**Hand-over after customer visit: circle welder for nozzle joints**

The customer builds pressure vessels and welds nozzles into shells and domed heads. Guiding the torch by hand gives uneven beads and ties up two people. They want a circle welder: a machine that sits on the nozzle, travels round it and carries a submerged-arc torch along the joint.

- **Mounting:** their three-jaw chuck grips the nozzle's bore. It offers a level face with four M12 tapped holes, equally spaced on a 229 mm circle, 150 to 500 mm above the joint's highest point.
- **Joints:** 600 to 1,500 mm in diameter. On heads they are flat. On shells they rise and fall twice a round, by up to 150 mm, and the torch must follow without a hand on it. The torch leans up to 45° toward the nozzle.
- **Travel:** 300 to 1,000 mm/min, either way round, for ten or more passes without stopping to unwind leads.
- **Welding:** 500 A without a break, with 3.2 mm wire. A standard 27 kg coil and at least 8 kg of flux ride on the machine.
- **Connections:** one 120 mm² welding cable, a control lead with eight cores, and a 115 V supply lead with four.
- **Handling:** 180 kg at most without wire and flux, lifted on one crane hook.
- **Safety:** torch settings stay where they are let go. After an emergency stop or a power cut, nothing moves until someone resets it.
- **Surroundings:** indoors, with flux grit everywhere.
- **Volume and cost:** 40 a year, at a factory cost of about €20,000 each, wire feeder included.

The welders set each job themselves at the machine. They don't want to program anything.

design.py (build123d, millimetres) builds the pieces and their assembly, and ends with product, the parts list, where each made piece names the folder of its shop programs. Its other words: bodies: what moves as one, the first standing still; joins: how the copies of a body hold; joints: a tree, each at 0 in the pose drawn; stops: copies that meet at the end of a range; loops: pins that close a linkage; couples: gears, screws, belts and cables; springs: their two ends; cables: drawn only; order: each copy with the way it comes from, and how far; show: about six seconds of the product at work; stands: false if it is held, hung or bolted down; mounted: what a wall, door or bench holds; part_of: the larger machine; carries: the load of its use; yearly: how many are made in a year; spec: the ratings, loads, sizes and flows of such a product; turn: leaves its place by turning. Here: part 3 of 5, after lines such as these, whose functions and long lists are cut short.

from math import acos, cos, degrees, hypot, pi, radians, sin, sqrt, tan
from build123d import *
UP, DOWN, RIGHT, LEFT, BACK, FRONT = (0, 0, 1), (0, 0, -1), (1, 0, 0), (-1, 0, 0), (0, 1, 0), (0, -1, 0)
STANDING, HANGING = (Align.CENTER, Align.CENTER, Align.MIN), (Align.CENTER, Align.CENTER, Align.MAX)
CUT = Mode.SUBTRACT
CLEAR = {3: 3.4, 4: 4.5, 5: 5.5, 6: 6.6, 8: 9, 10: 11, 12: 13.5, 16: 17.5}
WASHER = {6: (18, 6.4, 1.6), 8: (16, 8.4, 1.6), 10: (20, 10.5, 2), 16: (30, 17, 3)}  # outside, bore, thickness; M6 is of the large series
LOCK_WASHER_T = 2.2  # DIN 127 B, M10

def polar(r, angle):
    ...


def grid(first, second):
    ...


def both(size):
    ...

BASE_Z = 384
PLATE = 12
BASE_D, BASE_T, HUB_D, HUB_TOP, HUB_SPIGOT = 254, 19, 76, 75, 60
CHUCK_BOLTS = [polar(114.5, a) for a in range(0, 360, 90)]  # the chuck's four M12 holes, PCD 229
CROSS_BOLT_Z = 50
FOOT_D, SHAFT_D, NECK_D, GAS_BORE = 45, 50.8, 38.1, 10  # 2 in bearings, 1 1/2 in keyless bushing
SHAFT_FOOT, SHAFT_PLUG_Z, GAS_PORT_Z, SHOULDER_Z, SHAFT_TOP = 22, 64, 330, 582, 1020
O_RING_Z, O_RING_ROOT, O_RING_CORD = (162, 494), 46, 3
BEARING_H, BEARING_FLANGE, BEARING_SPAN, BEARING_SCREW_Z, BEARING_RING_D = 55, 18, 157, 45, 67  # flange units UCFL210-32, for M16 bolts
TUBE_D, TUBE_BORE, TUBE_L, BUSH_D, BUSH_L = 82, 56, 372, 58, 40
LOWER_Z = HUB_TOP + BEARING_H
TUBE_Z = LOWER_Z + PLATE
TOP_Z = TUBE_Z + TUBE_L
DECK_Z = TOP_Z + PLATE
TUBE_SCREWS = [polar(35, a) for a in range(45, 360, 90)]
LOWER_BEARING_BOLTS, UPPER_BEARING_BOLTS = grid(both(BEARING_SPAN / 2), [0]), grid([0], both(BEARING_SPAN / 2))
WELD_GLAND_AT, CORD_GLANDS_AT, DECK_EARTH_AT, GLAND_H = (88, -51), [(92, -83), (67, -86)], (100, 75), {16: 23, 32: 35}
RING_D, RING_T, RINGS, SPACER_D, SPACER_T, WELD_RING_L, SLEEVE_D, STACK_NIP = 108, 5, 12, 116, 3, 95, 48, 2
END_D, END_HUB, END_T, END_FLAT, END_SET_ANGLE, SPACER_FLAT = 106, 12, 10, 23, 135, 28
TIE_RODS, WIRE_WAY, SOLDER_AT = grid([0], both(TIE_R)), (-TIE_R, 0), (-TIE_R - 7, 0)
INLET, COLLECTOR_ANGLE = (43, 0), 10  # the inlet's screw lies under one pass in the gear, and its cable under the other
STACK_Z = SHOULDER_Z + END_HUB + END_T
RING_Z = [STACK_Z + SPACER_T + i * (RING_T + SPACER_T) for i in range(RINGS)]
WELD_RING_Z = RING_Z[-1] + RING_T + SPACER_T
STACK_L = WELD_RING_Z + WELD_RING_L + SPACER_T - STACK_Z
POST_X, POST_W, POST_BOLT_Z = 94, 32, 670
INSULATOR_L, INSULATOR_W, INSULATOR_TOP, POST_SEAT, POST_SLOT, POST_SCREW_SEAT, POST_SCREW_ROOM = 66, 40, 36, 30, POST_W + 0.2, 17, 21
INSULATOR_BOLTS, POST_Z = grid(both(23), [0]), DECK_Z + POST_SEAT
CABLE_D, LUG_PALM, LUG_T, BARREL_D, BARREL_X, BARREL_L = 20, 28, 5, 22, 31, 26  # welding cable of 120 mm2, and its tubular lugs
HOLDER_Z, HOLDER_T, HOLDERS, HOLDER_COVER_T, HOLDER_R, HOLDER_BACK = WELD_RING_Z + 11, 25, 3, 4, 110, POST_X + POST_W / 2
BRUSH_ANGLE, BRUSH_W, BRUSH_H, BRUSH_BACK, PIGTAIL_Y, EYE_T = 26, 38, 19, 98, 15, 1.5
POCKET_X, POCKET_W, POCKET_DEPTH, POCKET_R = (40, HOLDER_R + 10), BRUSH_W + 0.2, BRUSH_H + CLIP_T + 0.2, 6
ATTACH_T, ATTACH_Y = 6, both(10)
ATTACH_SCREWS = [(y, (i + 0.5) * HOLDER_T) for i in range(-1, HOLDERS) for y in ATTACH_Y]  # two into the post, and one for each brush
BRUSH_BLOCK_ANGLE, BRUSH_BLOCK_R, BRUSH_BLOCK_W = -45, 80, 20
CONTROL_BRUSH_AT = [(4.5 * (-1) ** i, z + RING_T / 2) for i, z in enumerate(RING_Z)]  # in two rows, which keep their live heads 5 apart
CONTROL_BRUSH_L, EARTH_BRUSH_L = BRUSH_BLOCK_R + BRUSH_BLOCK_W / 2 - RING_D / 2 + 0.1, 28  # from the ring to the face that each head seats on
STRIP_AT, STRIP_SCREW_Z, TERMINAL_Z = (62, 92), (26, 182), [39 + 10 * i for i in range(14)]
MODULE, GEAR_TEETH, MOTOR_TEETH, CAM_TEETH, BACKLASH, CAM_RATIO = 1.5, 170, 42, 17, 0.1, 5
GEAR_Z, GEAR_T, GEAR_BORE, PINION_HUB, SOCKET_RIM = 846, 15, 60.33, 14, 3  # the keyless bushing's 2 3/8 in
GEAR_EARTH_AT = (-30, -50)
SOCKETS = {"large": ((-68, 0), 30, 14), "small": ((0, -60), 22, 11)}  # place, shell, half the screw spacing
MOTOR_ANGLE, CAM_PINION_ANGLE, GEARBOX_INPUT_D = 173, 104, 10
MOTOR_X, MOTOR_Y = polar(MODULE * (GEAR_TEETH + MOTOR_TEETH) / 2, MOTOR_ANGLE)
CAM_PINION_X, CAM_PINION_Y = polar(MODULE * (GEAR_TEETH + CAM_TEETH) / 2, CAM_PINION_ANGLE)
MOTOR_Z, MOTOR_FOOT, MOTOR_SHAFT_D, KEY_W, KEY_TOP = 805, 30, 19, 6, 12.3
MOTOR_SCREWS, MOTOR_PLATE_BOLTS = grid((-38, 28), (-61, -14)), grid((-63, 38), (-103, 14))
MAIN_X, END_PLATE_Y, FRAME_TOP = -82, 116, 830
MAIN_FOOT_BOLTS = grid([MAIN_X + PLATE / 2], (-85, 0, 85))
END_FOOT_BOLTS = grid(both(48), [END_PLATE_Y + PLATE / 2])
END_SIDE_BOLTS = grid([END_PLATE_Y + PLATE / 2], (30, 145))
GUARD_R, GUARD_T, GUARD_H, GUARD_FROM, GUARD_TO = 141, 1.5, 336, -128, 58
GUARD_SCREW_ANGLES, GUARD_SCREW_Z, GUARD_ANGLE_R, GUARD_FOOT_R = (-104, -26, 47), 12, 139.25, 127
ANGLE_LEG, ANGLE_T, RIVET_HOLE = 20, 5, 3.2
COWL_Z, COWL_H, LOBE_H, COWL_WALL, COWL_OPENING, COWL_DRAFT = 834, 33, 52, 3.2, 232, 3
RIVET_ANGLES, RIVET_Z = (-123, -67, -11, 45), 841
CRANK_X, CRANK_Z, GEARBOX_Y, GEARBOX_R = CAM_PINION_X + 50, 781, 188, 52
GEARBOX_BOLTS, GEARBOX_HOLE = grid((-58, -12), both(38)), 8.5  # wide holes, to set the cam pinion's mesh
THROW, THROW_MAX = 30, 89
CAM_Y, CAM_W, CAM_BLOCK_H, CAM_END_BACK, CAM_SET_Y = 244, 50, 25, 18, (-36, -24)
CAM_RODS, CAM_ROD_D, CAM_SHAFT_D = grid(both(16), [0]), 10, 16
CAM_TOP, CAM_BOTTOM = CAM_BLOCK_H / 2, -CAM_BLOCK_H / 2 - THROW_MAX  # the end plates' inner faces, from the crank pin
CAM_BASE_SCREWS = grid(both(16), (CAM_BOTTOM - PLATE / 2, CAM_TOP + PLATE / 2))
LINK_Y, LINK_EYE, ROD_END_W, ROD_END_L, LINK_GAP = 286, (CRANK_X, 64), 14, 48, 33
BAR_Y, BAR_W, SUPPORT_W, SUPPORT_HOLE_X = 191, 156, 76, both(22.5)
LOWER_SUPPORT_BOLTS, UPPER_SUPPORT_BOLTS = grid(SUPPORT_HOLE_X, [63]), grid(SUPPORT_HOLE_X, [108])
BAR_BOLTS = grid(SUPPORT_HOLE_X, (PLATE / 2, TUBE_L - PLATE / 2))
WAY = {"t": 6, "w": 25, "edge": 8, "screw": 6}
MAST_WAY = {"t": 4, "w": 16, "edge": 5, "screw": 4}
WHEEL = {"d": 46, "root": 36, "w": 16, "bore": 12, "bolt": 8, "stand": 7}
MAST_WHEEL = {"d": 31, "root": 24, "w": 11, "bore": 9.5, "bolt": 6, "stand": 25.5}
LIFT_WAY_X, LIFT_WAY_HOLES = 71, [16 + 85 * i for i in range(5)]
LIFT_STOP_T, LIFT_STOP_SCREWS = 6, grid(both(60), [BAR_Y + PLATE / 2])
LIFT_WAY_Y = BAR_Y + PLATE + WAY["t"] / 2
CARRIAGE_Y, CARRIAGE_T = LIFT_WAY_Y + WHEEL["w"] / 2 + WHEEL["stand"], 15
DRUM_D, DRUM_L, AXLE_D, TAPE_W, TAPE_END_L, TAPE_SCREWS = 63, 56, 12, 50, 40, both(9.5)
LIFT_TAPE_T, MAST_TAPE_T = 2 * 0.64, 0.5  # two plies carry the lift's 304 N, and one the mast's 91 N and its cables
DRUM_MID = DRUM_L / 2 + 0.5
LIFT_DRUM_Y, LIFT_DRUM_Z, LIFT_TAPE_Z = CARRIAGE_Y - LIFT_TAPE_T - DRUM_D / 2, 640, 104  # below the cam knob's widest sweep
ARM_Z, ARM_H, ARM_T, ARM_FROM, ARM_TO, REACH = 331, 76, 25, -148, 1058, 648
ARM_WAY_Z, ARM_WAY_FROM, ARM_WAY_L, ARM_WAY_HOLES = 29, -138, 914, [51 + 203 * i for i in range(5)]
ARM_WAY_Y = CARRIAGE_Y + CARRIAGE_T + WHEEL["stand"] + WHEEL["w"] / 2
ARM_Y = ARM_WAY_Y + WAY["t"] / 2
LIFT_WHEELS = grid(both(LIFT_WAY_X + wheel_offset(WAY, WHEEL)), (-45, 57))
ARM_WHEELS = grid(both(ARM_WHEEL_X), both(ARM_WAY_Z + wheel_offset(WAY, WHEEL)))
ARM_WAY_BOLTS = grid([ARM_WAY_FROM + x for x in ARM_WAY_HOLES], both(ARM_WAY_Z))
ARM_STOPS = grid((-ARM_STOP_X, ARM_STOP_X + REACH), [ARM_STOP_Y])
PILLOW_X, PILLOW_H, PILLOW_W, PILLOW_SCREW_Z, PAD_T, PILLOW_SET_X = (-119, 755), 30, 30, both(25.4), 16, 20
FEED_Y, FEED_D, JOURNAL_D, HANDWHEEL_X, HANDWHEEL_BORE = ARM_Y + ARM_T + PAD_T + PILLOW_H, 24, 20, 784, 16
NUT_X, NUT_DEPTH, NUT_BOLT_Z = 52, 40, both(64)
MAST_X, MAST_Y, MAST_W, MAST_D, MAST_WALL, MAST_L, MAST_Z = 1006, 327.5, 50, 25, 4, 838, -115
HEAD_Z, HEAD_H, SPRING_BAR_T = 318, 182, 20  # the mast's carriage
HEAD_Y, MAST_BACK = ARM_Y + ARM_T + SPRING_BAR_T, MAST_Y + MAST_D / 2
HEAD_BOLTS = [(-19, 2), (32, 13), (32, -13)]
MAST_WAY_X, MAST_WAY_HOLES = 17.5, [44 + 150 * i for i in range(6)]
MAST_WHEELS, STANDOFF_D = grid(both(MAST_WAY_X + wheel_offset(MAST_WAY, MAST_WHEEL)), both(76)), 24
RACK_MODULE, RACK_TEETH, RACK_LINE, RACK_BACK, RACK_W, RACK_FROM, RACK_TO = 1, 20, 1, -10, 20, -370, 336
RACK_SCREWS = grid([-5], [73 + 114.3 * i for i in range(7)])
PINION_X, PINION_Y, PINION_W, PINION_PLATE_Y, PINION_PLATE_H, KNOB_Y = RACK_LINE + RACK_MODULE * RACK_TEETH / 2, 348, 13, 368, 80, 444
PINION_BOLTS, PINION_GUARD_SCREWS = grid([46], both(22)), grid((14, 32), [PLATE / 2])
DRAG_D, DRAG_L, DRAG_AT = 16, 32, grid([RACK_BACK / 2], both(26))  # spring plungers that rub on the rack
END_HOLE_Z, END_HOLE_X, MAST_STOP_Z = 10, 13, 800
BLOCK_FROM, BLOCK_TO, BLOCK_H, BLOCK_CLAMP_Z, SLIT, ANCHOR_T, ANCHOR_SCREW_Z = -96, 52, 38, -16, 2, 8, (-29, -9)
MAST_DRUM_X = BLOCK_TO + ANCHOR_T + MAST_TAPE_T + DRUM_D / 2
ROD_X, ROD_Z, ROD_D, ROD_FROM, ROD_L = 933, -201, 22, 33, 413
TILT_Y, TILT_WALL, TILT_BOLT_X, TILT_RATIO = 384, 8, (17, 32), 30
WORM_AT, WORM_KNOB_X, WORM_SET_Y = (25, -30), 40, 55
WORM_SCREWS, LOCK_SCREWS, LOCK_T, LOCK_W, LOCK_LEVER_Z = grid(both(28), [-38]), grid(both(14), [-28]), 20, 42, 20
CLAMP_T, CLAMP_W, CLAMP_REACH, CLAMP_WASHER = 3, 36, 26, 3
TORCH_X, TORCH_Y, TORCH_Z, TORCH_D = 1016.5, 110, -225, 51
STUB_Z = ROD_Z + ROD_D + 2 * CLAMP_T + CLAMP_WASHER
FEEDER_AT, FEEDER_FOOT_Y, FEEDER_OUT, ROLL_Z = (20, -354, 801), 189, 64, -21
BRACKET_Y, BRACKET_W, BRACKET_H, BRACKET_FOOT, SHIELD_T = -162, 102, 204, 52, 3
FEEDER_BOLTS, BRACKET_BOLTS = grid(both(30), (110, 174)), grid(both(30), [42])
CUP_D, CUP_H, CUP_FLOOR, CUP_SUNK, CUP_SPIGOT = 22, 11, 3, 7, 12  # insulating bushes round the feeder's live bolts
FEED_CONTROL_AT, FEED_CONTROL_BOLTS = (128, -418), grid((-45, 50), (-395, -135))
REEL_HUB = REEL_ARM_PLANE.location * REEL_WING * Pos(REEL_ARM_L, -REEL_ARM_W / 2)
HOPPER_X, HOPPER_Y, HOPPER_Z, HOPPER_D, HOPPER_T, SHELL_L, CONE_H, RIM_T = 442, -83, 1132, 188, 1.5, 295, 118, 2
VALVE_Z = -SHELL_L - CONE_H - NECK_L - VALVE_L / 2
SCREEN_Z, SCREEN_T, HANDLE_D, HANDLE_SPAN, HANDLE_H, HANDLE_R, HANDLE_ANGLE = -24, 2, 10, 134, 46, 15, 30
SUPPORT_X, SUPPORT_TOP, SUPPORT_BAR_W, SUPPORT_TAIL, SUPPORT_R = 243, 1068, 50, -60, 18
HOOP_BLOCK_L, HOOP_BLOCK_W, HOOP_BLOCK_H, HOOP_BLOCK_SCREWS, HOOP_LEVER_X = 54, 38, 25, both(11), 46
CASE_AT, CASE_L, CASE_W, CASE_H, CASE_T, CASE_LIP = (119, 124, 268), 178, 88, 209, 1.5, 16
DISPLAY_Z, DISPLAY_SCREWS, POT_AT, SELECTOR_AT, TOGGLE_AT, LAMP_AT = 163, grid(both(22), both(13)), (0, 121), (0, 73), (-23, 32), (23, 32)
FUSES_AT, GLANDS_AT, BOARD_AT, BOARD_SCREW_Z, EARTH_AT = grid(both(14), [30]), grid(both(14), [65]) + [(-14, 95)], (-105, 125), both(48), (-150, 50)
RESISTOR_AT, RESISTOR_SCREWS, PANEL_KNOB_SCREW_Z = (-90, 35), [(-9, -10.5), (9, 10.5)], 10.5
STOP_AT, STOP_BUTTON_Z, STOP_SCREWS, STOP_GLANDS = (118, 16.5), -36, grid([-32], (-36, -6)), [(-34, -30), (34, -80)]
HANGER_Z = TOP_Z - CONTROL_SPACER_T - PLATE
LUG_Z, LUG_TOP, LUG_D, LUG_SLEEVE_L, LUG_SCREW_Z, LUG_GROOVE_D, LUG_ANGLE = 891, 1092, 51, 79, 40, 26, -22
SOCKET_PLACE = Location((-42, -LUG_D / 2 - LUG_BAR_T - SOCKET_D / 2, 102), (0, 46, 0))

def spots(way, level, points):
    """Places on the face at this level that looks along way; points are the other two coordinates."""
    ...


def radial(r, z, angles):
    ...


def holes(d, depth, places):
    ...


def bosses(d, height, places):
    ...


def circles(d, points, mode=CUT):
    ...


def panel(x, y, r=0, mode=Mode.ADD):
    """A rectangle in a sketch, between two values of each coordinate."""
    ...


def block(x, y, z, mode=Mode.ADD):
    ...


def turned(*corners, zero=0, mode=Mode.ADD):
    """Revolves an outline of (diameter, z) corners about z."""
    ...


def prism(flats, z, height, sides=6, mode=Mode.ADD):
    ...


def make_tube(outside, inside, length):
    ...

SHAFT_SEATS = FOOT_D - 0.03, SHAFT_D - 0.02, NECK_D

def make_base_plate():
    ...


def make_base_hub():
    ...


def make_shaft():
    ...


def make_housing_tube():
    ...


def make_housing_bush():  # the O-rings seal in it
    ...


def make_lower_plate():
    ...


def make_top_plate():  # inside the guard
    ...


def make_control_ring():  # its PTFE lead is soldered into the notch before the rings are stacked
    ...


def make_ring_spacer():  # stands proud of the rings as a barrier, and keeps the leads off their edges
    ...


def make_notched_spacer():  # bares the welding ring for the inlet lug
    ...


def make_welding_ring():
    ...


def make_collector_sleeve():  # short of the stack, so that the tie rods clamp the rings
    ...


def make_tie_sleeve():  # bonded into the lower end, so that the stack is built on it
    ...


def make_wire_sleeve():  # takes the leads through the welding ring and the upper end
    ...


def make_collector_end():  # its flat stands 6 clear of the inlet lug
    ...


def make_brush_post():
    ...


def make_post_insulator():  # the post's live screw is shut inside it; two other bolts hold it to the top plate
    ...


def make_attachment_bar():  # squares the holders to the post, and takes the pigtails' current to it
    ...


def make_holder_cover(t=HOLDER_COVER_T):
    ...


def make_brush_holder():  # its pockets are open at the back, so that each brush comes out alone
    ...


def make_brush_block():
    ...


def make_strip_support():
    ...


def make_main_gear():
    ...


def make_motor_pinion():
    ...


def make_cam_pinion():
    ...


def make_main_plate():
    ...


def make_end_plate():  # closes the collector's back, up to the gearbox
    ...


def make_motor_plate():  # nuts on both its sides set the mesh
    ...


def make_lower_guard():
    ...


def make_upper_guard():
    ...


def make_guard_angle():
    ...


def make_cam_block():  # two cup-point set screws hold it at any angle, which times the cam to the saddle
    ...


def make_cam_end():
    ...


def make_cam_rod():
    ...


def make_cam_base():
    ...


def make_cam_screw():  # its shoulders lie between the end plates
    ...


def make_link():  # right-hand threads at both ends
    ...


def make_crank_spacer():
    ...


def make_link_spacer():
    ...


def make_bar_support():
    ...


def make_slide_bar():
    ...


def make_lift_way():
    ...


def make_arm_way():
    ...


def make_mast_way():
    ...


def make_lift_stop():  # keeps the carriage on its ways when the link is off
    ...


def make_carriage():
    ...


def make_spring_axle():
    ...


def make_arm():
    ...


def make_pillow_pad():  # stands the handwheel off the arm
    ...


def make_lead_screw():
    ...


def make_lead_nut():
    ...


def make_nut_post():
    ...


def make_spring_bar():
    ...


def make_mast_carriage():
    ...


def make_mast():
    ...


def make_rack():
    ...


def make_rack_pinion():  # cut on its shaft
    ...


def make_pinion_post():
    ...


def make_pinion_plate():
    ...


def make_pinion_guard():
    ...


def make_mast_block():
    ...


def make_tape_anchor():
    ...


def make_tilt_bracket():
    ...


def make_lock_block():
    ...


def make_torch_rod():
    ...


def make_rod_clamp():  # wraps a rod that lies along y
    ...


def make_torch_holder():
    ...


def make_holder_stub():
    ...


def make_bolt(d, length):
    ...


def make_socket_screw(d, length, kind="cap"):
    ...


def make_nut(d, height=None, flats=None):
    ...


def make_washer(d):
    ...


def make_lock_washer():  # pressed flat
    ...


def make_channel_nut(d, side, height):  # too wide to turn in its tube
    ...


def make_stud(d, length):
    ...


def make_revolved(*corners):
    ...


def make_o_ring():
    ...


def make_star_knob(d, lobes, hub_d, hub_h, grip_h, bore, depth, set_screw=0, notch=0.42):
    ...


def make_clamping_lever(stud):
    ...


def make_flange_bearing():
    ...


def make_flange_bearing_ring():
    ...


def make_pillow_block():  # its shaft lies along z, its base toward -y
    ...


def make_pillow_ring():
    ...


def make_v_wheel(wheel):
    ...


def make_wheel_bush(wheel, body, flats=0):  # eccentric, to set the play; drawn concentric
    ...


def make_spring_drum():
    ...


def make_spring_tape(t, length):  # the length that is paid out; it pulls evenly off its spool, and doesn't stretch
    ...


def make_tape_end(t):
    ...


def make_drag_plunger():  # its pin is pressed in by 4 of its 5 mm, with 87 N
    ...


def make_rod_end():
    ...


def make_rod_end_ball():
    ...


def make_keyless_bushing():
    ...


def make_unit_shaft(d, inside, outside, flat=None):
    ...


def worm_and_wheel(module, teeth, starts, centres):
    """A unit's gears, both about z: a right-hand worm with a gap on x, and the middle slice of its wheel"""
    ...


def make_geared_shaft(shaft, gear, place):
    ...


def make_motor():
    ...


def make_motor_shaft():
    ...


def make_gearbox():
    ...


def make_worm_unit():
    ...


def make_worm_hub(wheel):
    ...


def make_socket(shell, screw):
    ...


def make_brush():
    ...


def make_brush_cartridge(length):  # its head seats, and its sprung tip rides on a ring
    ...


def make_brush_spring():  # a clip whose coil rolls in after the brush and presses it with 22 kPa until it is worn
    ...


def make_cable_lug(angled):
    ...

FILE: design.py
def make_gland(d, flats, bore):  # body, seal and dome nut in one
    h = GLAND_H[d]
    with BuildPart() as gland:
        turned((0, -8), (d, -8), (d, 7), (flats, 7), (flats, h - 4), (flats - 6, h), (0, h))
        prism(flats, 0, 5.5)
        Cylinder(bore / 2, 2 * h, mode=CUT)
    return gland.part


def make_terminal_strip():
    with BuildPart() as strip:
        block((0, 8), both(10), (STRIP_SCREW_Z[0] - 6, STRIP_SCREW_Z[1] + 6))
        bosses(6, 3, spots(RIGHT, 8, grid(both(5), TERMINAL_Z)))
        holes(CLEAR[4], 8, spots(RIGHT, 8, grid([0], STRIP_SCREW_Z)))
    return strip.part


def make_panel_control(body):
    """A rotary switch or potentiometer that goes in from behind, with an M10 x 0.75 bush for its 6 mm shaft."""
    t = -CASE_T
    return make_revolved((0, t - 26), (body, t - 26), (body, t), (10, t), (10, 7), (6.1, 7), (6.1, t), (0, t))


def make_toggle():
    with BuildPart() as toggle:
        block(both(14.5), both(9.5), (-CASE_T - 26, -CASE_T))
        turned((0, -CASE_T), (12, -CASE_T), (12, 10), (4, 10), (6, 26), (0, 27))
    return toggle.part

def make_panel_fitting(d, head_h, length):
    """A lamp or fuse holder that goes in from outside."""
    return make_revolved((0, -length), (d, -length), (d, 0), (15, 0), (15, head_h - 2), (11, head_h), (0, head_h))


def make_resistor():
    with BuildPart() as resistor:
        block(both(14), (-2, 0), both(14))
        block(both(14), (-15, 0), both(7))
        holes(CLEAR[3], 2, spots(BACK, 0, RESISTOR_SCREWS))
    return resistor.part


def make_control_knob(pointer):
    with BuildPart() as knob:
        if pointer:
            Cylinder(13, 14, align=STANDING)
            with BuildSketch():
                Polygon((16, 5), (-19, 2), (-19, -2), (16, -5), align=None)
            extrude(amount=21)
        else:
            add(make_star_knob(27, 8, 36, 7, 17, 6, 1, notch=0.2))
        turned((0, 0), (20, 0), (20, 6.5), (6, 6.5), (6, 17), (0, 17), mode=CUT)
        holes(3, 14, radial(14, PANEL_KNOB_SCREW_Z, [90]))
    return knob.part


def make_display():
    with BuildPart() as display:
        with BuildSketch(Plane.YZ):
            RectangleRounded(52, 34, 3)
            circles(CLEAR[3], DISPLAY_SCREWS)
        extrude(amount=4)
        block((-24, 0), both(16.5), both(9.5))
        block((3, 4), both(18), both(10), CUT)
        for y in range(-12, 13, 8):
            block((2, 3), (y - 3, y + 3), both(6), CUT)
    return display.part


def make_speed_board():
    with BuildPart() as board:
        block(both(45), (-6, 0), both(55))
        block(both(42), (-32, -6), both(40))
        holes(4, 6, spots(BACK, 0, grid([0], BOARD_SCREW_Z)))
    return board.part


def make_stop_station():  # its relay drops out at a stop or a power cut, and stays out until the lower switch resets it
    with BuildPart() as box:
        for x, grow, length in ((-56, 0, 48), (-8, -1, 1), (-7, 0, 7)):
            with BuildSketch(Plane.YZ.offset(x)):
                panel(both(47.5 + grow), (-117 - grow, grow), 5)
            extrude(amount=length)
        bosses(7, 1.5, spots(RIGHT, 0, grid(both(41), (-110, -7))) + spots(FRONT, -47.5, [(-47, -76), (-14, -107)]))
        bosses(16, 12, spots(LEFT, -56, STOP_GLANDS))  # cable glands
        block((0, 6), both(14), (-98, -70))
        block((6, 26), both(3), (-95, -73))
        bosses(30, 14, spots(RIGHT, 0, [(0, STOP_BUTTON_Z)]))
        holes(24.2, 14, spots(RIGHT, 14, [(0, STOP_BUTTON_Z)]))
        holes(6, 16, spots(UP, 0, STOP_SCREWS))
    return box.part


def make_gas_fitting():
    with BuildPart() as fitting:
        turned((0, -10), (12, -10), (12, 14), (11.5, 14), *[(d, z) for z in (18, 22, 26) for d in (9.5, 11.5)], (9, 32), (0, 32))
        prism(16, 0, 9)
        Cylinder(3, 70, mode=CUT)
    return fitting.part


# Datums of the sub-assemblies

ALONG_X, ALONG_Y, FLIP = Rot(0, 90, 0), Rot(-90, 0, 0), Rot(180, 0, 0)
COLUMN = Pos(0, 0, BASE_Z)
DECK = COLUMN * Pos(0, 0, DECK_Z)
MOTOR = COLUMN * Pos(MOTOR_X, MOTOR_Y, MOTOR_Z)

CONTROL_BRUSHES = [COLUMN * Rot(0, 0, BRUSH_BLOCK_ANGLE) * p for p in spots(RIGHT, BRUSH_BLOCK_R + BRUSH_BLOCK_W / 2 - CONTROL_BRUSH_L, CONTROL_BRUSH_AT)]
GEARBOX = COLUMN * Pos(CRANK_X, GEARBOX_Y, CRANK_Z)
CAM = COLUMN * Pos(CRANK_X, CAM_Y, CRANK_Z + THROW)
BAR = COLUMN * Pos(0, 0, TUBE_Z)
ARM = COLUMN * Pos(0, 0, ARM_Z)
HEAD = COLUMN * Pos(MAST_X, 0, HEAD_Z)
MAST = COLUMN * Pos(MAST_X, MAST_Y, MAST_Z)
TILT = COLUMN * Pos(ROD_X, TILT_Y, ROD_Z)
SWIVEL = COLUMN * Pos(ROD_X + CLAMP_REACH, TORCH_Y - CLAMP_REACH, ROD_Z)
HOLDER = COLUMN * Pos(TORCH_X, TORCH_Y, STUB_Z)
TORCH = COLUMN * Pos(TORCH_X, TORCH_Y, TORCH_Z)
FEEDER = COLUMN * Pos(*FEEDER_AT)
BRACKET = COLUMN * Pos(FEEDER_AT[0], BRACKET_Y, TOP_Z - PLATE)
FEED_CONTROL = BAR * Pos(*FEED_CONTROL_AT, PLATE)
REEL = COLUMN * REEL_HUB
HOPPER = COLUMN * Pos(HOPPER_X, HOPPER_Y, HOPPER_Z)
HOOP_BLOCK = COLUMN * Pos(SUPPORT_X, HOPPER_Y, SUPPORT_TOP - HOOP_BLOCK_H / 2)
CASE = COLUMN * Pos(*CASE_AT)
RESISTOR = CASE * Pos(RESISTOR_AT[0], CASE_W / 2 - CASE_T, RESISTOR_AT[1])
STOP = COLUMN * Pos(*STOP_AT, HANGER_Z)
LUG = COLUMN * Pos(0, 0, LUG_Z) * Rot(0, 0, LUG_ANGLE)
SOCKET = LUG * SOCKET_PLACE
BEARINGS = [COLUMN * Pos(0, 0, LOWER_Z) * FLIP, DECK * Rot(0, 0, 90)]
COLLECTOR = COLUMN * Rot(0, 0, COLLECTOR_ANGLE)
COLLECTOR_ENDS = [COLLECTOR * Pos(0, 0, STACK_Z) * FLIP, COLLECTOR * Pos(0, 0, STACK_Z + STACK_L)]
INLET_LUG = COLLECTOR * Pos(*INLET, WELD_RING_Z + WELD_RING_L) * Rot(0, 0, 90)
POST, ATTACHMENT = DECK * Pos(POST_X, 0), COLUMN * Pos(HOLDER_BACK, 0, HOLDER_Z)
POST_LUG = COLUMN * Plane((POST_X, -POST_W / 2, POST_BOLT_Z), x_dir=DOWN, z_dir=FRONT).location
EARTHS = [COLUMN * Pos(*GEAR_EARTH_AT, GEAR_Z) * FLIP, DECK * Pos(*DECK_EARTH_AT)]
BRUSH_HOLDERS = [COLUMN * Pos(0, 0, HOLDER_Z + i * HOLDER_T) for i in range(HOLDERS)]
BRUSHES = [holder * Pos(0, 0, HOLDER_T - POCKET_DEPTH) * Rot(0, 0, a) for holder in BRUSH_HOLDERS for a in both(BRUSH_ANGLE)]
PILLOWS = [ARM * Plane((x, FEED_Y, 0), x_dir=a, z_dir=way).location for x, a, way in zip(PILLOW_X, (UP, DOWN), (LEFT, RIGHT))]
EYES = [ARM * Pos(LINK_EYE[0], LINK_Y, LINK_EYE[1]) * FLIP, CAM * Pos(0, LINK_Y - CAM_Y, 0)]
LIFT_TAPE = ARM * Pos(MAIN_X - DRUM_MID, CARRIAGE_Y - LIFT_TAPE_T / 2, LIFT_TAPE_Z) * Rot(0, 0, -90)
MAST_TAPE = MAST * Pos(BLOCK_TO + ANCHOR_T + MAST_TAPE_T / 2, 0, -BLOCK_H / 2)
LIFT_TAPE_L, MAST_TAPE_L = LIFT_DRUM_Z - ARM_Z - LIFT_TAPE_Z - TAPE_END_L / 2, HEAD_Z - MAST_Z + BLOCK_H / 2 - TAPE_END_L / 2


def meshed(angle, teeth, z):
    """Where a pinion stands at this angle round the main gear, turned so that the teeth mesh."""
    return COLUMN * Pos(*polar(MODULE * (GEAR_TEETH + teeth) / 2, angle), z) * Rot(0, 0, angle * (1 + GEAR_TEETH / teeth) + 180 + 180 / teeth)


def row(datum, piece, places):
    return [datum * place * piece for place in places]


def way_pair(along, first, second):
    return [Plane(first, x_dir=along, z_dir=BACK).location, Plane(second, x_dir=along, z_dir=FRONT).location]


def set_screws(d, length, datums, r, z, angle=0):
    """Set screws whose tips bear at radius r."""
    screw = make_socket_screw(d, length, "set")
    return [datum * radial(r + length, z, [angle])[0] * screw for datum in datums]


if __name__ == "__main__":
    motor_pinion, cam_pinion = meshed(MOTOR_ANGLE, MOTOR_TEETH, GEAR_Z), meshed(CAM_PINION_ANGLE, CAM_TEETH, GEAR_Z)
    rack_pinion, worm = HEAD * Pos(PINION_X, 0, 0) * ALONG_Y, TILT * Pos(0, *WORM_AT) * ALONG_X
    cam_knob, handwheel = CAM * Pos(0, 0, CAM_TOP + PLATE + 0.5), ARM * Pos(HANDWHEEL_X, FEED_Y, 0) * ALONG_X
    lift_drum, mast_drum = COLUMN * spots(LEFT, MAIN_X, [(LIFT_DRUM_Y, LIFT_DRUM_Z)])[0], HEAD * spots(BACK, HEAD_Y, [(MAST_DRUM_X, 0)])[0]
    cone, valve = HOPPER * Pos(0, 0, -SHELL_L - CONE_H), HOPPER * Pos(0, 0, VALVE_Z)
    handle = HOPPER * Pos(0, 0, SCREEN_Z) * Rot(0, 0, HANDLE_ANGLE)
    brush_block, strip = DECK * Rot(0, 0, BRUSH_BLOCK_ANGLE) * Pos(BRUSH_BLOCK_R, 0), DECK * Pos(*STRIP_AT)
    sockets = {name: COLUMN * Pos(*at, GEAR_Z + GEAR_T) for name, (at, _, _) in SOCKETS.items()}
    bearing_heads = spots(DOWN, LOWER_Z - BEARING_FLANGE, LOWER_BEARING_BOLTS)
    bearing_nuts = spots(UP, TUBE_Z, LOWER_BEARING_BOLTS) + spots(UP, DECK_Z + BEARING_FLANGE, UPPER_BEARING_BOLTS)
    tie_seats = [end * p for end in COLLECTOR_ENDS for p in spots(UP, END_T, TIE_RODS)]
    cups = [BRACKET * p for p in spots(BACK, PLATE - CUP_SUNK, FEEDER_BOLTS)]
    wheel, wheel_bush, wheel_bolt, fuse_holder = make_v_wheel(WHEEL), make_wheel_bush(WHEEL, 20, 21), make_bolt(8, 35), make_panel_fitting(12, 10, 30)
    drum, axle, lock_washer = make_spring_drum(), make_spring_axle(), make_lock_washer()
    cam_worm, cam_wheel = worm_and_wheel(3.75, 4 * CAM_RATIO, 4, CRANK_X - CAM_PINION_X)
    tilt_worm, tilt_wheel = worm_and_wheel(1.5, TILT_RATIO, 1, -WORM_AT[1])
    panel_knobs = [CASE * Pos(0.5, *at) * ALONG_X for at in (POT_AT, SELECTOR_AT)]
    eye_ball, clamp_lever, earth_eye, gland = make_rod_end_ball(), make_clamping_lever(35), make_tube(10, 5.3, 1), make_gland(16, 19, 7)
    assembly = Compound(children=[
        COLUMN * make_base_plate(),  # Base plate-1
        COLUMN * Pos(0, 0, BASE_T) * make_base_hub(),  # Base hub-1
        *row(COLUMN, make_tube(24, 13, 2.5), spots(UP, BASE_T, CHUCK_BOLTS)),  # Chuck washer
        *row(COLUMN, make_bolt(12, 45), spots(UP, BASE_T + 2.5, CHUCK_BOLTS)),  # Chuck bolt
        COLUMN * Pos(0, 0, SHAFT_FOOT) * make_shaft(),  # Shaft-1
        COLUMN * Pos(0, 0, SHAFT_PLUG_Z) * FLIP * make_socket_screw(12, 12, "set"),  # Shaft plug-1
        COLUMN * Pos(0, 0, SHAFT_TOP) * make_gas_fitting(),  # Gas fitting-1
        *row(COLUMN, make_o_ring(), [Pos(0, 0, z) for z in O_RING_Z]),  # O-ring
        *row(COLUMN, make_bolt(12, 90), radial(HUB_D / 2, CROSS_BOLT_Z, [0])),  # Cross bolt
        *row(COLUMN, make_nut(12), radial(HUB_D / 2, CROSS_BOLT_Z, [180])),  # Cross nut
        *set_screws(10, 16, [COLUMN], SHAFT_SEATS[0] / 2, CROSS_BOLT_Z, 90),  # Hub set screw
        *row(Pos(), make_flange_bearing(), BEARINGS),  # Flange bearing
        *row(Pos(), make_flange_bearing_ring(), BEARINGS),  # Flange bearing ring
        *set_screws(8, 8, BEARINGS, SHAFT_D / 2 - 0.01, BEARING_SCREW_Z, 90),  # Bearing set screw
        BAR * make_housing_tube(),  # Housing tube-1
        *row(BAR, make_housing_bush(), [Pos(), Pos(0, 0, TUBE_L - BUSH_L)]),  # Housing bush
        *row(COLUMN, make_bolt(10, 10), radial(TUBE_D / 2, GAS_PORT_Z, [180])),  # Gas plug
        COLUMN * Pos(0, 0, LOWER_Z) * make_lower_plate(),  # Lower plate-1
        COLUMN * Pos(0, 0, TOP_Z) * make_top_plate(),  # Top plate-1
        *row(COLUMN, make_socket_screw(6, 25, "countersunk"), spots(DOWN, LOWER_Z, TUBE_SCREWS) + spots(UP, DECK_Z, TUBE_SCREWS)),  # Tube screw
        *row(COLUMN, make_bolt(16, 55), [p * Pos(0, 0, WASHER[16][2]) for p in bearing_heads] + spots(DOWN, TOP_Z, UPPER_BEARING_BOLTS)),  # Bearing bolt
        *row(COLUMN, make_washer(16), bearing_heads + bearing_nuts),  # Bearing washer
        *row(COLUMN * Pos(0, 0, WASHER[16][2]), make_nut(16), bearing_nuts),  # Bearing nut

        *row(Pos(), make_collector_end(), COLLECTOR_ENDS),  # Collector end
        *set_screws(6, 8, COLLECTOR_ENDS, NECK_D / 2, END_T + END_HUB / 2, END_SET_ANGLE),  # Collector set screw
        COLLECTOR * Pos(0, 0, STACK_Z) * make_collector_sleeve(),  # Collector sleeve-1
        *row(COLLECTOR, make_ring_spacer(), [Pos(0, 0, z - SPACER_T) for z in [*RING_Z, WELD_RING_Z]]),  # Ring spacer
        *row(COLLECTOR, make_control_ring(), [Pos(0, 0, z) for z in RING_Z]),  # Control ring
        COLLECTOR * Pos(0, 0, WELD_RING_Z) * make_welding_ring(),  # Welding ring-1
        COLLECTOR_ENDS[1] * Pos(0, 0, -SPACER_T) * make_notched_spacer(),  # Notched spacer-1
        COLLECTOR * Pos(*WIRE_WAY, WELD_RING_Z) * make_wire_sleeve(),  # Wire sleeve-1
        *row(COLLECTOR, make_tie_sleeve(), spots(UP, STACK_Z - END_T, TIE_RODS)),  # Tie sleeve
        *row(COLLECTOR_ENDS[1], make_stud(10, 245), spots(UP, END_T + 15.5, TIE_RODS)),  # Tie rod
        *row(Pos(), make_washer(10), tie_seats),  # Tie washer
        *row(Pos(0, 0, WASHER[10][2]), lock_washer, tie_seats[2:]),  # Tie lock washer
        *row(Pos(), make_nut(10), [p * Pos(0, 0, WASHER[10][2] + LOCK_WASHER_T * (i > 1)) for i, p in enumerate(tie_seats)]),  # Tie nut
        INLET_LUG * make_cable_lug(True),  # Inlet lug-1
        INLET_LUG * Pos(0, 0, LUG_T) * lock_washer,  # Inlet washer-1
        INLET_LUG * Pos(0, 0, LUG_T + LOCK_WASHER_T) * make_socket_screw(10, 25),  # Inlet screw-1
        COLUMN * Pos(0, 0, GEAR_Z) * make_main_gear(),  # Main gear-1
        EARTHS[0] * earth_eye,  # Gear earth eye-1
        EARTHS[0] * Pos(0, 0, 1) * make_socket_screw(5, 8),  # Gear earth screw-1
        COLUMN * Pos(0, 0, GEAR_Z + GEAR_T) * make_keyless_bushing(),  # Keyless bushing-1
        sockets["large"] * make_socket(*SOCKETS["large"][1:]),  # Feeder socket-1
        sockets["small"] * make_socket(*SOCKETS["small"][1:]),  # Supply socket-1
        *row(Pos(), make_socket_screw(3, 10), [sockets[n] * p for n, (_, _, s) in SOCKETS.items() for p in spots(UP, 3, grid(both(s), both(s)))]),  # Socket screw

        POST * make_post_insulator(),  # Post insulator-1
        *row(POST, make_bolt(8, 30), spots(DOWN, -PLATE, INSULATOR_BOLTS)),  # Insulator bolt
        POST * Pos(0, 0, POST_SEAT) * make_brush_post(),  # Brush post-1
        POST * Pos(0, 0, POST_SCREW_SEAT) * FLIP * make_washer(10),  # Post washer-1
        POST * Pos(0, 0, POST_SCREW_SEAT - WASHER[10][2]) * FLIP * make_socket_screw(10, 35),  # Post bolt-1
        POST_LUG * make_cable_lug(False),  # Cable lug-1
        POST_LUG * Pos(0, 0, LUG_T) * lock_washer,  # Cable washer-1
        POST_LUG * Pos(0, 0, LUG_T + LOCK_WASHER_T) * make_bolt(10, 25),  # Cable bolt-1
        DECK * Pos(*WELD_GLAND_AT, -PLATE) * FLIP * make_gland(32, 36, CABLE_D),  # Welding gland-1
        *row(DECK, gland, spots(UP, 0, CORD_GLANDS_AT)),  # Deck gland
        EARTHS[1] * earth_eye,  # Deck earth eye-1
        EARTHS[1] * Pos(0, 0, 1) * make_socket_screw(5, 10),  # Deck earth screw-1
        *row(Pos(), make_brush_holder(), BRUSH_HOLDERS),  # Brush holder
        ATTACHMENT * make_attachment_bar(),  # Attachment bar-1

        *row(ATTACHMENT, make_socket_screw(6, 16), spots(RIGHT, ATTACH_T, ATTACH_SCREWS[:2])),  # Attachment screw
        *row(ATTACHMENT, make_tube(12, 6.4, EYE_T), spots(RIGHT, ATTACH_T, ATTACH_SCREWS[2:])),  # Pigtail eye
        *row(ATTACHMENT, make_socket_screw(6, 16), spots(RIGHT, ATTACH_T + EYE_T, ATTACH_SCREWS[2:])),  # Pigtail screw
        *row(Pos(), make_brush(), BRUSHES),  # Brush
        *row(Pos(), make_brush_spring(), BRUSHES),  # Brush spring
        COLUMN * Pos(0, 0, HOLDER_Z + HOLDERS * HOLDER_T) * make_holder_cover(),  # Holder cover-1
        COLUMN * Pos(POST_X, 0, HOLDER_Z + HOLDERS * HOLDER_T + HOLDER_COVER_T) * make_bolt(12, 100),  # Holder bolt-1
        brush_block * make_brush_block(),  # Brush block-1
        brush_block * Pos(0, 0, -PLATE) * FLIP * make_bolt(8, 30),  # Brush block bolt-1
        *row(Pos(), make_brush_cartridge(CONTROL_BRUSH_L), CONTROL_BRUSHES),  # Control brush
        *row(COLUMN, make_brush_cartridge(EARTH_BRUSH_L), radial(RING_D / 2, RING_Z[-1] + RING_T / 2, [180])),  # Earth brush
        strip * make_strip_support(),  # Strip support-1
        strip * Pos(0, 0, -PLATE) * FLIP * make_bolt(6, 25),  # Strip bolt-1
        strip * Pos(PLATE / 2, 0) * make_terminal_strip(),  # Terminal strip-1
        *row(strip, make_socket_screw(4, 16), spots(RIGHT, PLATE / 2 + 8, grid([0], STRIP_SCREW_Z))),  # Strip screw

        DECK * Pos(MAIN_X, 0) * make_main_plate(),  # Main plate-1
        DECK * Pos(0, END_PLATE_Y) * make_end_plate(),  # End plate-1
        *row(DECK, make_bolt(6, 25), spots(LEFT, MAIN_X, END_SIDE_BOLTS)),  # End plate bolt
        *row(COLUMN, make_bolt(6, 25), spots(DOWN, TOP_Z, MAIN_FOOT_BOLTS + END_FOOT_BOLTS)),  # Frame bolt
        MOTOR * make_motor(),  # Gearmotor-1
        motor_pinion * Pos(0, 0, MOTOR_Z - GEAR_Z) * make_motor_shaft(),  # Gearmotor shaft-1
        motor_pinion * make_motor_pinion(),  # Motor pinion-1
        *set_screws(6, 12, [motor_pinion], MOTOR_SHAFT_D / 2 - 0.01, -PINION_HUB / 2, 180),  # Motor set screw
        MOTOR * Pos(MOTOR_FOOT, 0) * make_motor_plate(),  # Motor plate-1
        *row(MOTOR, make_socket_screw(6, 25), spots(RIGHT, MOTOR_FOOT + PLATE, MOTOR_SCREWS)),  # Motor screw
        *row(MOTOR, make_bolt(10, 70), spots(RIGHT, MAIN_X + PLATE - MOTOR_X, MOTOR_PLATE_BOLTS)),  # Motor plate bolt
        *row(MOTOR, make_nut(10), spots(RIGHT, MOTOR_FOOT + PLATE, MOTOR_PLATE_BOLTS) + spots(LEFT, MOTOR_FOOT, MOTOR_PLATE_BOLTS)),  # Motor plate nut
        GEARBOX * make_gearbox(),  # Gearbox-1
        cam_pinion * Pos(0, 0, FRAME_TOP - GEAR_Z) * make_geared_shaft(make_unit_shaft(GEARBOX_INPUT_D - 0.02, 75, 32, 4.5), cam_worm, Pos(0, 0, CRANK_Z - FRAME_TOP) * Rot(0, 0, -cam_pinion.orientation.Z)),  # Gearbox input-1
        GEARBOX * ALONG_Y * make_geared_shaft(make_unit_shaft(CAM_SHAFT_D - 0.02, 60, 40), cam_wheel, Pos(0, 0, CAM_PINION_Y - GEARBOX_Y)),  # Gearbox output-1
        *row(GEARBOX, make_washer(6), spots(LEFT, MAIN_X - CRANK_X, GEARBOX_BOLTS)),  # Gearbox washer
        *row(GEARBOX, make_bolt(6, 25), spots(LEFT, MAIN_X - CRANK_X - WASHER[6][2], GEARBOX_BOLTS)),  # Gearbox bolt
        cam_pinion * make_cam_pinion(),  # Cam pinion-1
        *set_screws(5, 6, [cam_pinion], 4.5, -PINION_HUB / 2),  # Cam pinion set screw
        COLUMN * Pos(0, 0, TOP_Z) * make_lower_guard(),  # Lower guard-1
        COLUMN * Pos(0, 0, COWL_Z) * make_upper_guard(),  # Upper guard-1
        *row(COLUMN, make_revolved((0, 1.8), (3.5, 1.3), (5.2, 0), (3, 0), (3, -5.6), (5.2, -5.6), (3.5, -6.9), (0, -7.4)), radial(GUARD_R + COWL_WALL + 0.85, RIVET_Z, RIVET_ANGLES)),  # Guard rivet
        *row(DECK, make_guard_angle(), [Rot(0, 0, a) * Pos(GUARD_ANGLE_R, 0) for a in GUARD_SCREW_ANGLES]),  # Guard angle
        *row(DECK, make_socket_screw(5, 12), spots(UP, ANGLE_T, [polar(GUARD_FOOT_R, a) for a in GUARD_SCREW_ANGLES])),  # Angle screw
        *row(DECK, make_tube(10, 5.3, 1), radial(GUARD_R, GUARD_SCREW_Z, GUARD_SCREW_ANGLES)),  # Guard washer
        *row(DECK, make_socket_screw(5, 8), radial(GUARD_R + 1, GUARD_SCREW_Z, GUARD_SCREW_ANGLES)),  # Guard screw

        CAM * Pos(0, 0, -THROW) * make_cam_block(),  # Cam block-1
        *set_screws(8, 16, [CAM * Pos(0, y) for y in CAM_SET_Y], CAM_SHAFT_D / 2 - 0.01, -THROW),  # Cam block set screw
        *row(CAM, make_cam_end(), [Pos(0, 0, CAM_BOTTOM - PLATE), Pos(0, 0, CAM_TOP)]),  # Cam end
        *row(CAM, make_cam_rod(), spots(UP, CAM_BOTTOM - PLATE, CAM_RODS)),  # Cam rod
        *set_screws(4, 6, [CAM * Pos(x, 0, z) for x, z in CAM_BASE_SCREWS], CAM_ROD_D / 2 - 0.025, 0, -90),  # Cam rod set screw
        CAM * Pos(0, CAM_END_BACK) * make_cam_base(),  # Cam base-1
        *row(CAM, make_socket_screw(5, 20, "countersunk"), spots(BACK, CAM_END_BACK + PLATE, CAM_BASE_SCREWS)),  # Cam base screw
        CAM * make_cam_screw(),  # Cam screw-1
        cam_knob * make_star_knob(46, 10, 24, 18, 14, 8, 22, 5, 0.14),  # Cam knob-1
        *set_screws(5, 8, [cam_knob], 3.975, 9),  # Cam knob set screw
        CAM * Pos(0, CAM_END_BACK + PLATE) * ALONG_Y * make_crank_spacer(),  # Crank spacer-1
        EYES[1] * eye_ball,  # Upper ball-1
        *row(CAM, make_bolt(10, 30), spots(BACK, LINK_Y - CAM_Y + ROD_END_W / 2, [(0, 0)])),  # Crank pin
        *row(Pos(), make_rod_end(), EYES),  # Rod end
        *row(Pos(), make_nut(10, 5), [eye * Pos(0, 0, -LINK_GAP) for eye in EYES]),  # Link nut
        EYES[0] * FLIP * Pos(0, 0, LINK_GAP) * make_link(),  # Link-1
        EYES[0] * eye_ball,  # Lower ball-1
        *row(ARM, make_link_spacer(), spots(BACK, CARRIAGE_Y + CARRIAGE_T, [LINK_EYE])),  # Link spacer
        *row(ARM, make_bolt(10, 70), spots(BACK, LINK_Y + ROD_END_W / 2, [LINK_EYE])),  # Link bolt

        *row(BAR, make_bar_support(), [Pos(), Pos(0, 0, TUBE_L - PLATE)]),  # Bar support
        *row(COLUMN, make_bolt(8, 22), spots(DOWN, LOWER_Z, LOWER_SUPPORT_BOLTS) + spots(DOWN, TOP_Z - PLATE, UPPER_SUPPORT_BOLTS)),  # Support bolt
        BAR * Pos(0, BAR_Y) * make_slide_bar(),  # Slide bar-1
        *row(BAR, make_bolt(6, 30), spots(BACK, BAR_Y + PLATE, BAR_BOLTS)),  # Bar bolt
        *row(BAR, make_lift_way(), way_pair(UP, (LIFT_WAY_X, LIFT_WAY_Y, 0), (-LIFT_WAY_X, LIFT_WAY_Y, 0))),  # Lift way
        *row(BAR, make_socket_screw(6, 16), spots(BACK, BAR_Y + PLATE + WAY["t"], grid(both(LIFT_WAY_X), LIFT_WAY_HOLES))),  # Lift way screw
        *row(BAR, make_lift_stop(), [p for z in (-LIFT_STOP_T, TUBE_L) for p in (Pos(*LIFT_STOP_SCREWS[0], z + LIFT_STOP_T) * Rot(0, 180, 0), Pos(*LIFT_STOP_SCREWS[1], z))]),  # Lift stop
        *row(BAR, make_socket_screw(5, 16), spots(DOWN, -LIFT_STOP_T, LIFT_STOP_SCREWS) + spots(UP, TUBE_L + LIFT_STOP_T, LIFT_STOP_SCREWS)),  # Lift stop screw
        ARM * Pos(0, CARRIAGE_Y) * make_carriage(),  # Carriage-1
        *row(ARM, wheel, spots(FRONT, LIFT_WAY_Y, LIFT_WHEELS) + spots(BACK, ARM_WAY_Y, ARM_WHEELS)),  # V-wheel
        *row(ARM, wheel_bush, spots(FRONT, LIFT_WAY_Y, LIFT_WHEELS) + spots(BACK, ARM_WAY_Y, ARM_WHEELS)),  # Wheel bush
        *row(ARM, wheel_bolt, spots(FRONT, LIFT_WAY_Y - WHEEL["w"] / 2, LIFT_WHEELS) + spots(BACK, ARM_WAY_Y + WHEEL["w"] / 2, ARM_WHEELS)),  # Wheel bolt
        lift_drum * axle,  # Lift spring axle-1
        lift_drum * drum,  # Lift spring drum-1
        lift_drum * Pos(0, 0, -PLATE) * FLIP * make_bolt(6, 25),  # Lift axle bolt-1
        LIFT_TAPE * Pos(0, 0, TAPE_END_L / 2) * make_spring_tape(LIFT_TAPE_T, LIFT_TAPE_L),  # Lift spring-1
        LIFT_TAPE * make_tape_end(LIFT_TAPE_T),  # Lift spring end-1
        *row(LIFT_TAPE, make_socket_screw(5, 12), spots(RIGHT, LIFT_TAPE_T / 2, grid(TAPE_SCREWS, [0]))),  # Lift spring screw
        ARM * Pos(NUT_X, FEED_Y) * make_lead_nut(),  # Lead nut-1
        *row(ARM, make_nut_post(), spots(BACK, CARRIAGE_Y + CARRIAGE_T, grid([NUT_X], NUT_BOLT_Z))),  # Nut post
        *row(ARM, make_socket_screw(8, 120), spots(BACK, FEED_Y + NUT_DEPTH / 2, grid([NUT_X], NUT_BOLT_Z))),  # Lead nut screw

        ARM * Pos(0, ARM_Y) * make_arm(),  # Arm-1
        *row(ARM, make_arm_way(), way_pair(RIGHT, (ARM_WAY_FROM, ARM_WAY_Y, -ARM_WAY_Z), (ARM_WAY_FROM, ARM_WAY_Y, ARM_WAY_Z))),  # Arm way
        *row(ARM, make_bolt(6, 16), spots(FRONT, ARM_Y - WAY["t"], ARM_WAY_BOLTS)),  # Arm way bolt
        *row(ARM * Pos(0, ARM_Y), make_socket_screw(8, 12), spots(UP, ARM_H / 2, ARM_STOPS) + spots(DOWN, -ARM_H / 2, ARM_STOPS)),  # Arm stop
        *row(ARM, make_pillow_pad(), [Pos(x, ARM_Y + ARM_T) for x in PILLOW_X]),  # Pillow pad
        *row(Pos(), make_pillow_block(), PILLOWS),  # Pillow block
        *row(Pos(), make_pillow_ring(), PILLOWS),  # Pillow ring
        *set_screws(6, 6, PILLOWS, JOURNAL_D / 2 - 0.01, PILLOW_SET_X, 90),  # Pillow set screw
        *row(ARM, make_socket_screw(8, 55, "countersunk"), spots(FRONT, ARM_Y, grid(PILLOW_X, PILLOW_SCREW_Z))),  # Pillow screw
        ARM * Pos(0, FEED_Y) * ALONG_X * make_lead_screw(),  # Lead screw-1
        handwheel * make_star_knob(70, 7, 32, 26, 14, HANDWHEEL_BORE, 31, 6, 0.26),  # Handwheel-1
        *set_screws(6, 8, [handwheel], HANDWHEEL_BORE / 2 - 0.01, 13),  # Handwheel set screw

        HEAD * Pos(0, HEAD_Y) * make_spring_bar(),  # Spring bar-1
        HEAD * Pos(0, HEAD_Y) * make_mast_carriage(),  # Mast carriage-1
        *row(HEAD, make_bolt(6, 55), spots(FRONT, ARM_Y, HEAD_BOLTS)),  # Carriage bolt
        *row(HEAD, make_v_wheel(MAST_WHEEL), spots(BACK, MAST_BACK + MAST_WAY["t"] / 2, MAST_WHEELS)),  # Mast wheel
        *row(HEAD, make_wheel_bush(MAST_WHEEL, STANDOFF_D), spots(BACK, MAST_BACK + MAST_WAY["t"] / 2, MAST_WHEELS)),  # Mast wheel bush
        *row(HEAD, make_bolt(6, 45), spots(BACK, MAST_BACK + (MAST_WAY["t"] + MAST_WHEEL["w"]) / 2, MAST_WHEELS)),  # Mast wheel bolt
        mast_drum * axle,  # Mast spring axle-1
        mast_drum * drum,  # Mast spring drum-1
        mast_drum * Pos(0, 0, -SPRING_BAR_T) * FLIP * make_bolt(6, 35),  # Mast axle bolt-1
        HEAD * Pos(PINION_BOLTS[0][0], HEAD_Y + PLATE) * make_pinion_post(),  # Pinion post-1
        HEAD * Pos(0, PINION_PLATE_Y) * make_pinion_plate(),  # Pinion plate-1
        *row(HEAD, make_socket_screw(6, 80), spots(BACK, PINION_PLATE_Y + PLATE, PINION_BOLTS)),  # Pinion plate screw
        rack_pinion * Pos(0, 0, PINION_PLATE_Y) * make_revolved((12.05, -2), (20, -2), (20, 0), (16.02, 0), (16.02, 11), (12.05, 11)),  # Pinion bush-1

        *row(HEAD, make_drag_plunger(), spots(BACK, MAST_BACK + RACK_W, DRAG_AT)),  # Drag plunger
        HEAD * Pos(0, PINION_PLATE_Y, PINION_PLATE_H / 2) * make_pinion_guard(),  # Pinion guard-1
        *row(HEAD * Pos(0, PINION_PLATE_Y), make_socket_screw(4, 10, "button"), spots(UP, PINION_PLATE_H / 2 + 3, PINION_GUARD_SCREWS)),  # Pinion guard screw
        rack_pinion * Pos(0, 0, PINION_Y) * make_rack_pinion(),  # Rack pinion-1
        rack_pinion * Pos(0, 0, PINION_PLATE_Y + PLATE) * make_star_knob(52, 5, 24, 17, 13, 12, 30),  # Lock knob-1
        rack_pinion * Pos(0, 0, KNOB_Y) * Rot(0, 0, -90) * make_star_knob(66, 5, 28, 14, 13, 10, 23, 5, 0.5),  # Height knob-1
        *set_screws(5, 8, [rack_pinion], 5, KNOB_Y + 7, -90),  # Height knob set screw
        MAST * make_mast(),  # Mast-1
        *row(MAST * Pos(0, MAST_D / 2 + MAST_WAY["t"] / 2), make_mast_way(), way_pair(UP, (MAST_WAY_X, 0, 0), (-MAST_WAY_X, 0, 0))),  # Mast way
        *row(MAST, make_socket_screw(4, 8, "button"), spots(BACK, MAST_D / 2 + MAST_WAY["t"], grid(both(MAST_WAY_X), MAST_WAY_HOLES))),  # Mast way screw
        HEAD * Pos(0, MAST_BACK) * make_rack(),  # Rack-1
        *row(MAST, make_socket_screw(4, 12), spots(FRONT, MAST_D / 2 - MAST_WALL, RACK_SCREWS)),  # Rack screw
        *row(MAST, make_socket_screw(6, 10), spots(LEFT, -MAST_W / 2, [(0, MAST_STOP_Z)])),  # Mast stop
        *row(MAST, make_channel_nut(6, 16, 6), spots(RIGHT, MAST_WALL - MAST_W / 2, [(0, MAST_STOP_Z)])),  # Mast stop nut
        MAST * make_mast_block(),  # Mast block-1
        *row(MAST, make_socket_screw(6, 20), spots(FRONT, -MAST_D / 2, grid(both(END_HOLE_X), [END_HOLE_Z]))),  # Block screw
        MAST * Pos(BLOCK_TO, 0) * make_tape_anchor(),  # Tape anchor-1
        *row(MAST, make_socket_screw(5, 20, "countersunk"), spots(RIGHT, BLOCK_TO + ANCHOR_T, grid([0], ANCHOR_SCREW_Z))),  # Anchor screw
        MAST_TAPE * Pos(0, 0, TAPE_END_L / 2) * make_spring_tape(MAST_TAPE_T, MAST_TAPE_L),  # Mast spring-1
        MAST_TAPE * make_tape_end(MAST_TAPE_T),  # Mast spring end-1
        *row(MAST_TAPE, make_socket_screw(5, 8), spots(RIGHT, MAST_TAPE_T / 2, grid(TAPE_SCREWS, [0]))),  # Mast spring screw

        TILT * make_tilt_bracket(),  # Tilt bracket-1
        *row(MAST, make_bolt(6, 20), spots(DOWN, -BLOCK_H - TILT_WALL, [(ROD_X - MAST_X + x, 0) for x in TILT_BOLT_X])),  # Tilt bolt
        TILT * make_worm_unit(),  # Worm unit-1
        TILT * ALONG_Y * make_worm_hub(tilt_wheel),  # Worm hub-1
        worm * Pos(0, 0, 33) * make_geared_shaft(make_unit_shaft(9.98, 45, 30), tilt_worm, Pos(0, 0, -33)),  # Worm shaft-1
        *row(TILT, make_socket_screw(5, 20), spots(FRONT, -TILT_WALL, WORM_SCREWS)),  # Worm screw
        worm * Pos(0, 0, WORM_KNOB_X) * make_star_knob(62, 5, 28, 14, 13, 10, 24, 5, 0.5),  # Tilt knob-1
        *set_screws(5, 8, [worm], 4.99, WORM_KNOB_X + 7),  # Tilt knob set screw
        TILT * Pos(0, -TILT_WALL) * make_lock_block(),  # Lock block-1
        *row(TILT, make_socket_screw(5, 40), spots(FRONT, -TILT_WALL - LOCK_T, LOCK_SCREWS)),  # Lock block screw
        TILT * Plane((-LOCK_W / 2, -TILT_WALL - LOCK_T / 2, LOCK_LEVER_Z), x_dir=FRONT, z_dir=LEFT).location * clamp_lever,  # Lock lever-1
        COLUMN * Pos(ROD_X, ROD_FROM, ROD_Z) * ALONG_Y * make_torch_rod(),  # Torch rod-1
        *set_screws(6, 8, [TILT * ALONG_Y], ROD_D / 2, WORM_SET_Y),  # Rod set screw
        SWIVEL * Pos(-CLAMP_REACH, 0) * make_rod_clamp(),  # Rod clamp-1
        SWIVEL * Pos(0, CLAMP_REACH, STUB_Z - ROD_Z) * Rot(0, 0, -90) * make_rod_clamp(),  # Stub clamp-1
        SWIVEL * Pos(0, 0, ROD_D / 2 + CLAMP_T) * make_tube(28, 8.4, CLAMP_WASHER),  # Clamp washer-1
        SWIVEL * Pos(0, 0, STUB_Z - ROD_Z + ROD_D / 2 + CLAMP_T) * make_bolt(8, 75),  # Clamp bolt-1
        SWIVEL * Pos(0, 0, -ROD_D / 2 - CLAMP_T) * FLIP * make_star_knob(46, 4, 20, 14, 12, 8, 23, notch=0.55),  # Clamp knob-1
        HOLDER * Pos(-TORCH_D / 2 - PLATE, 0) * make_torch_holder(),  # Torch holder-1
        HOLDER * Pos(-TORCH_D / 2 - PLATE, 0) * ALONG_X * make_holder_stub(),  # Holder stub-1
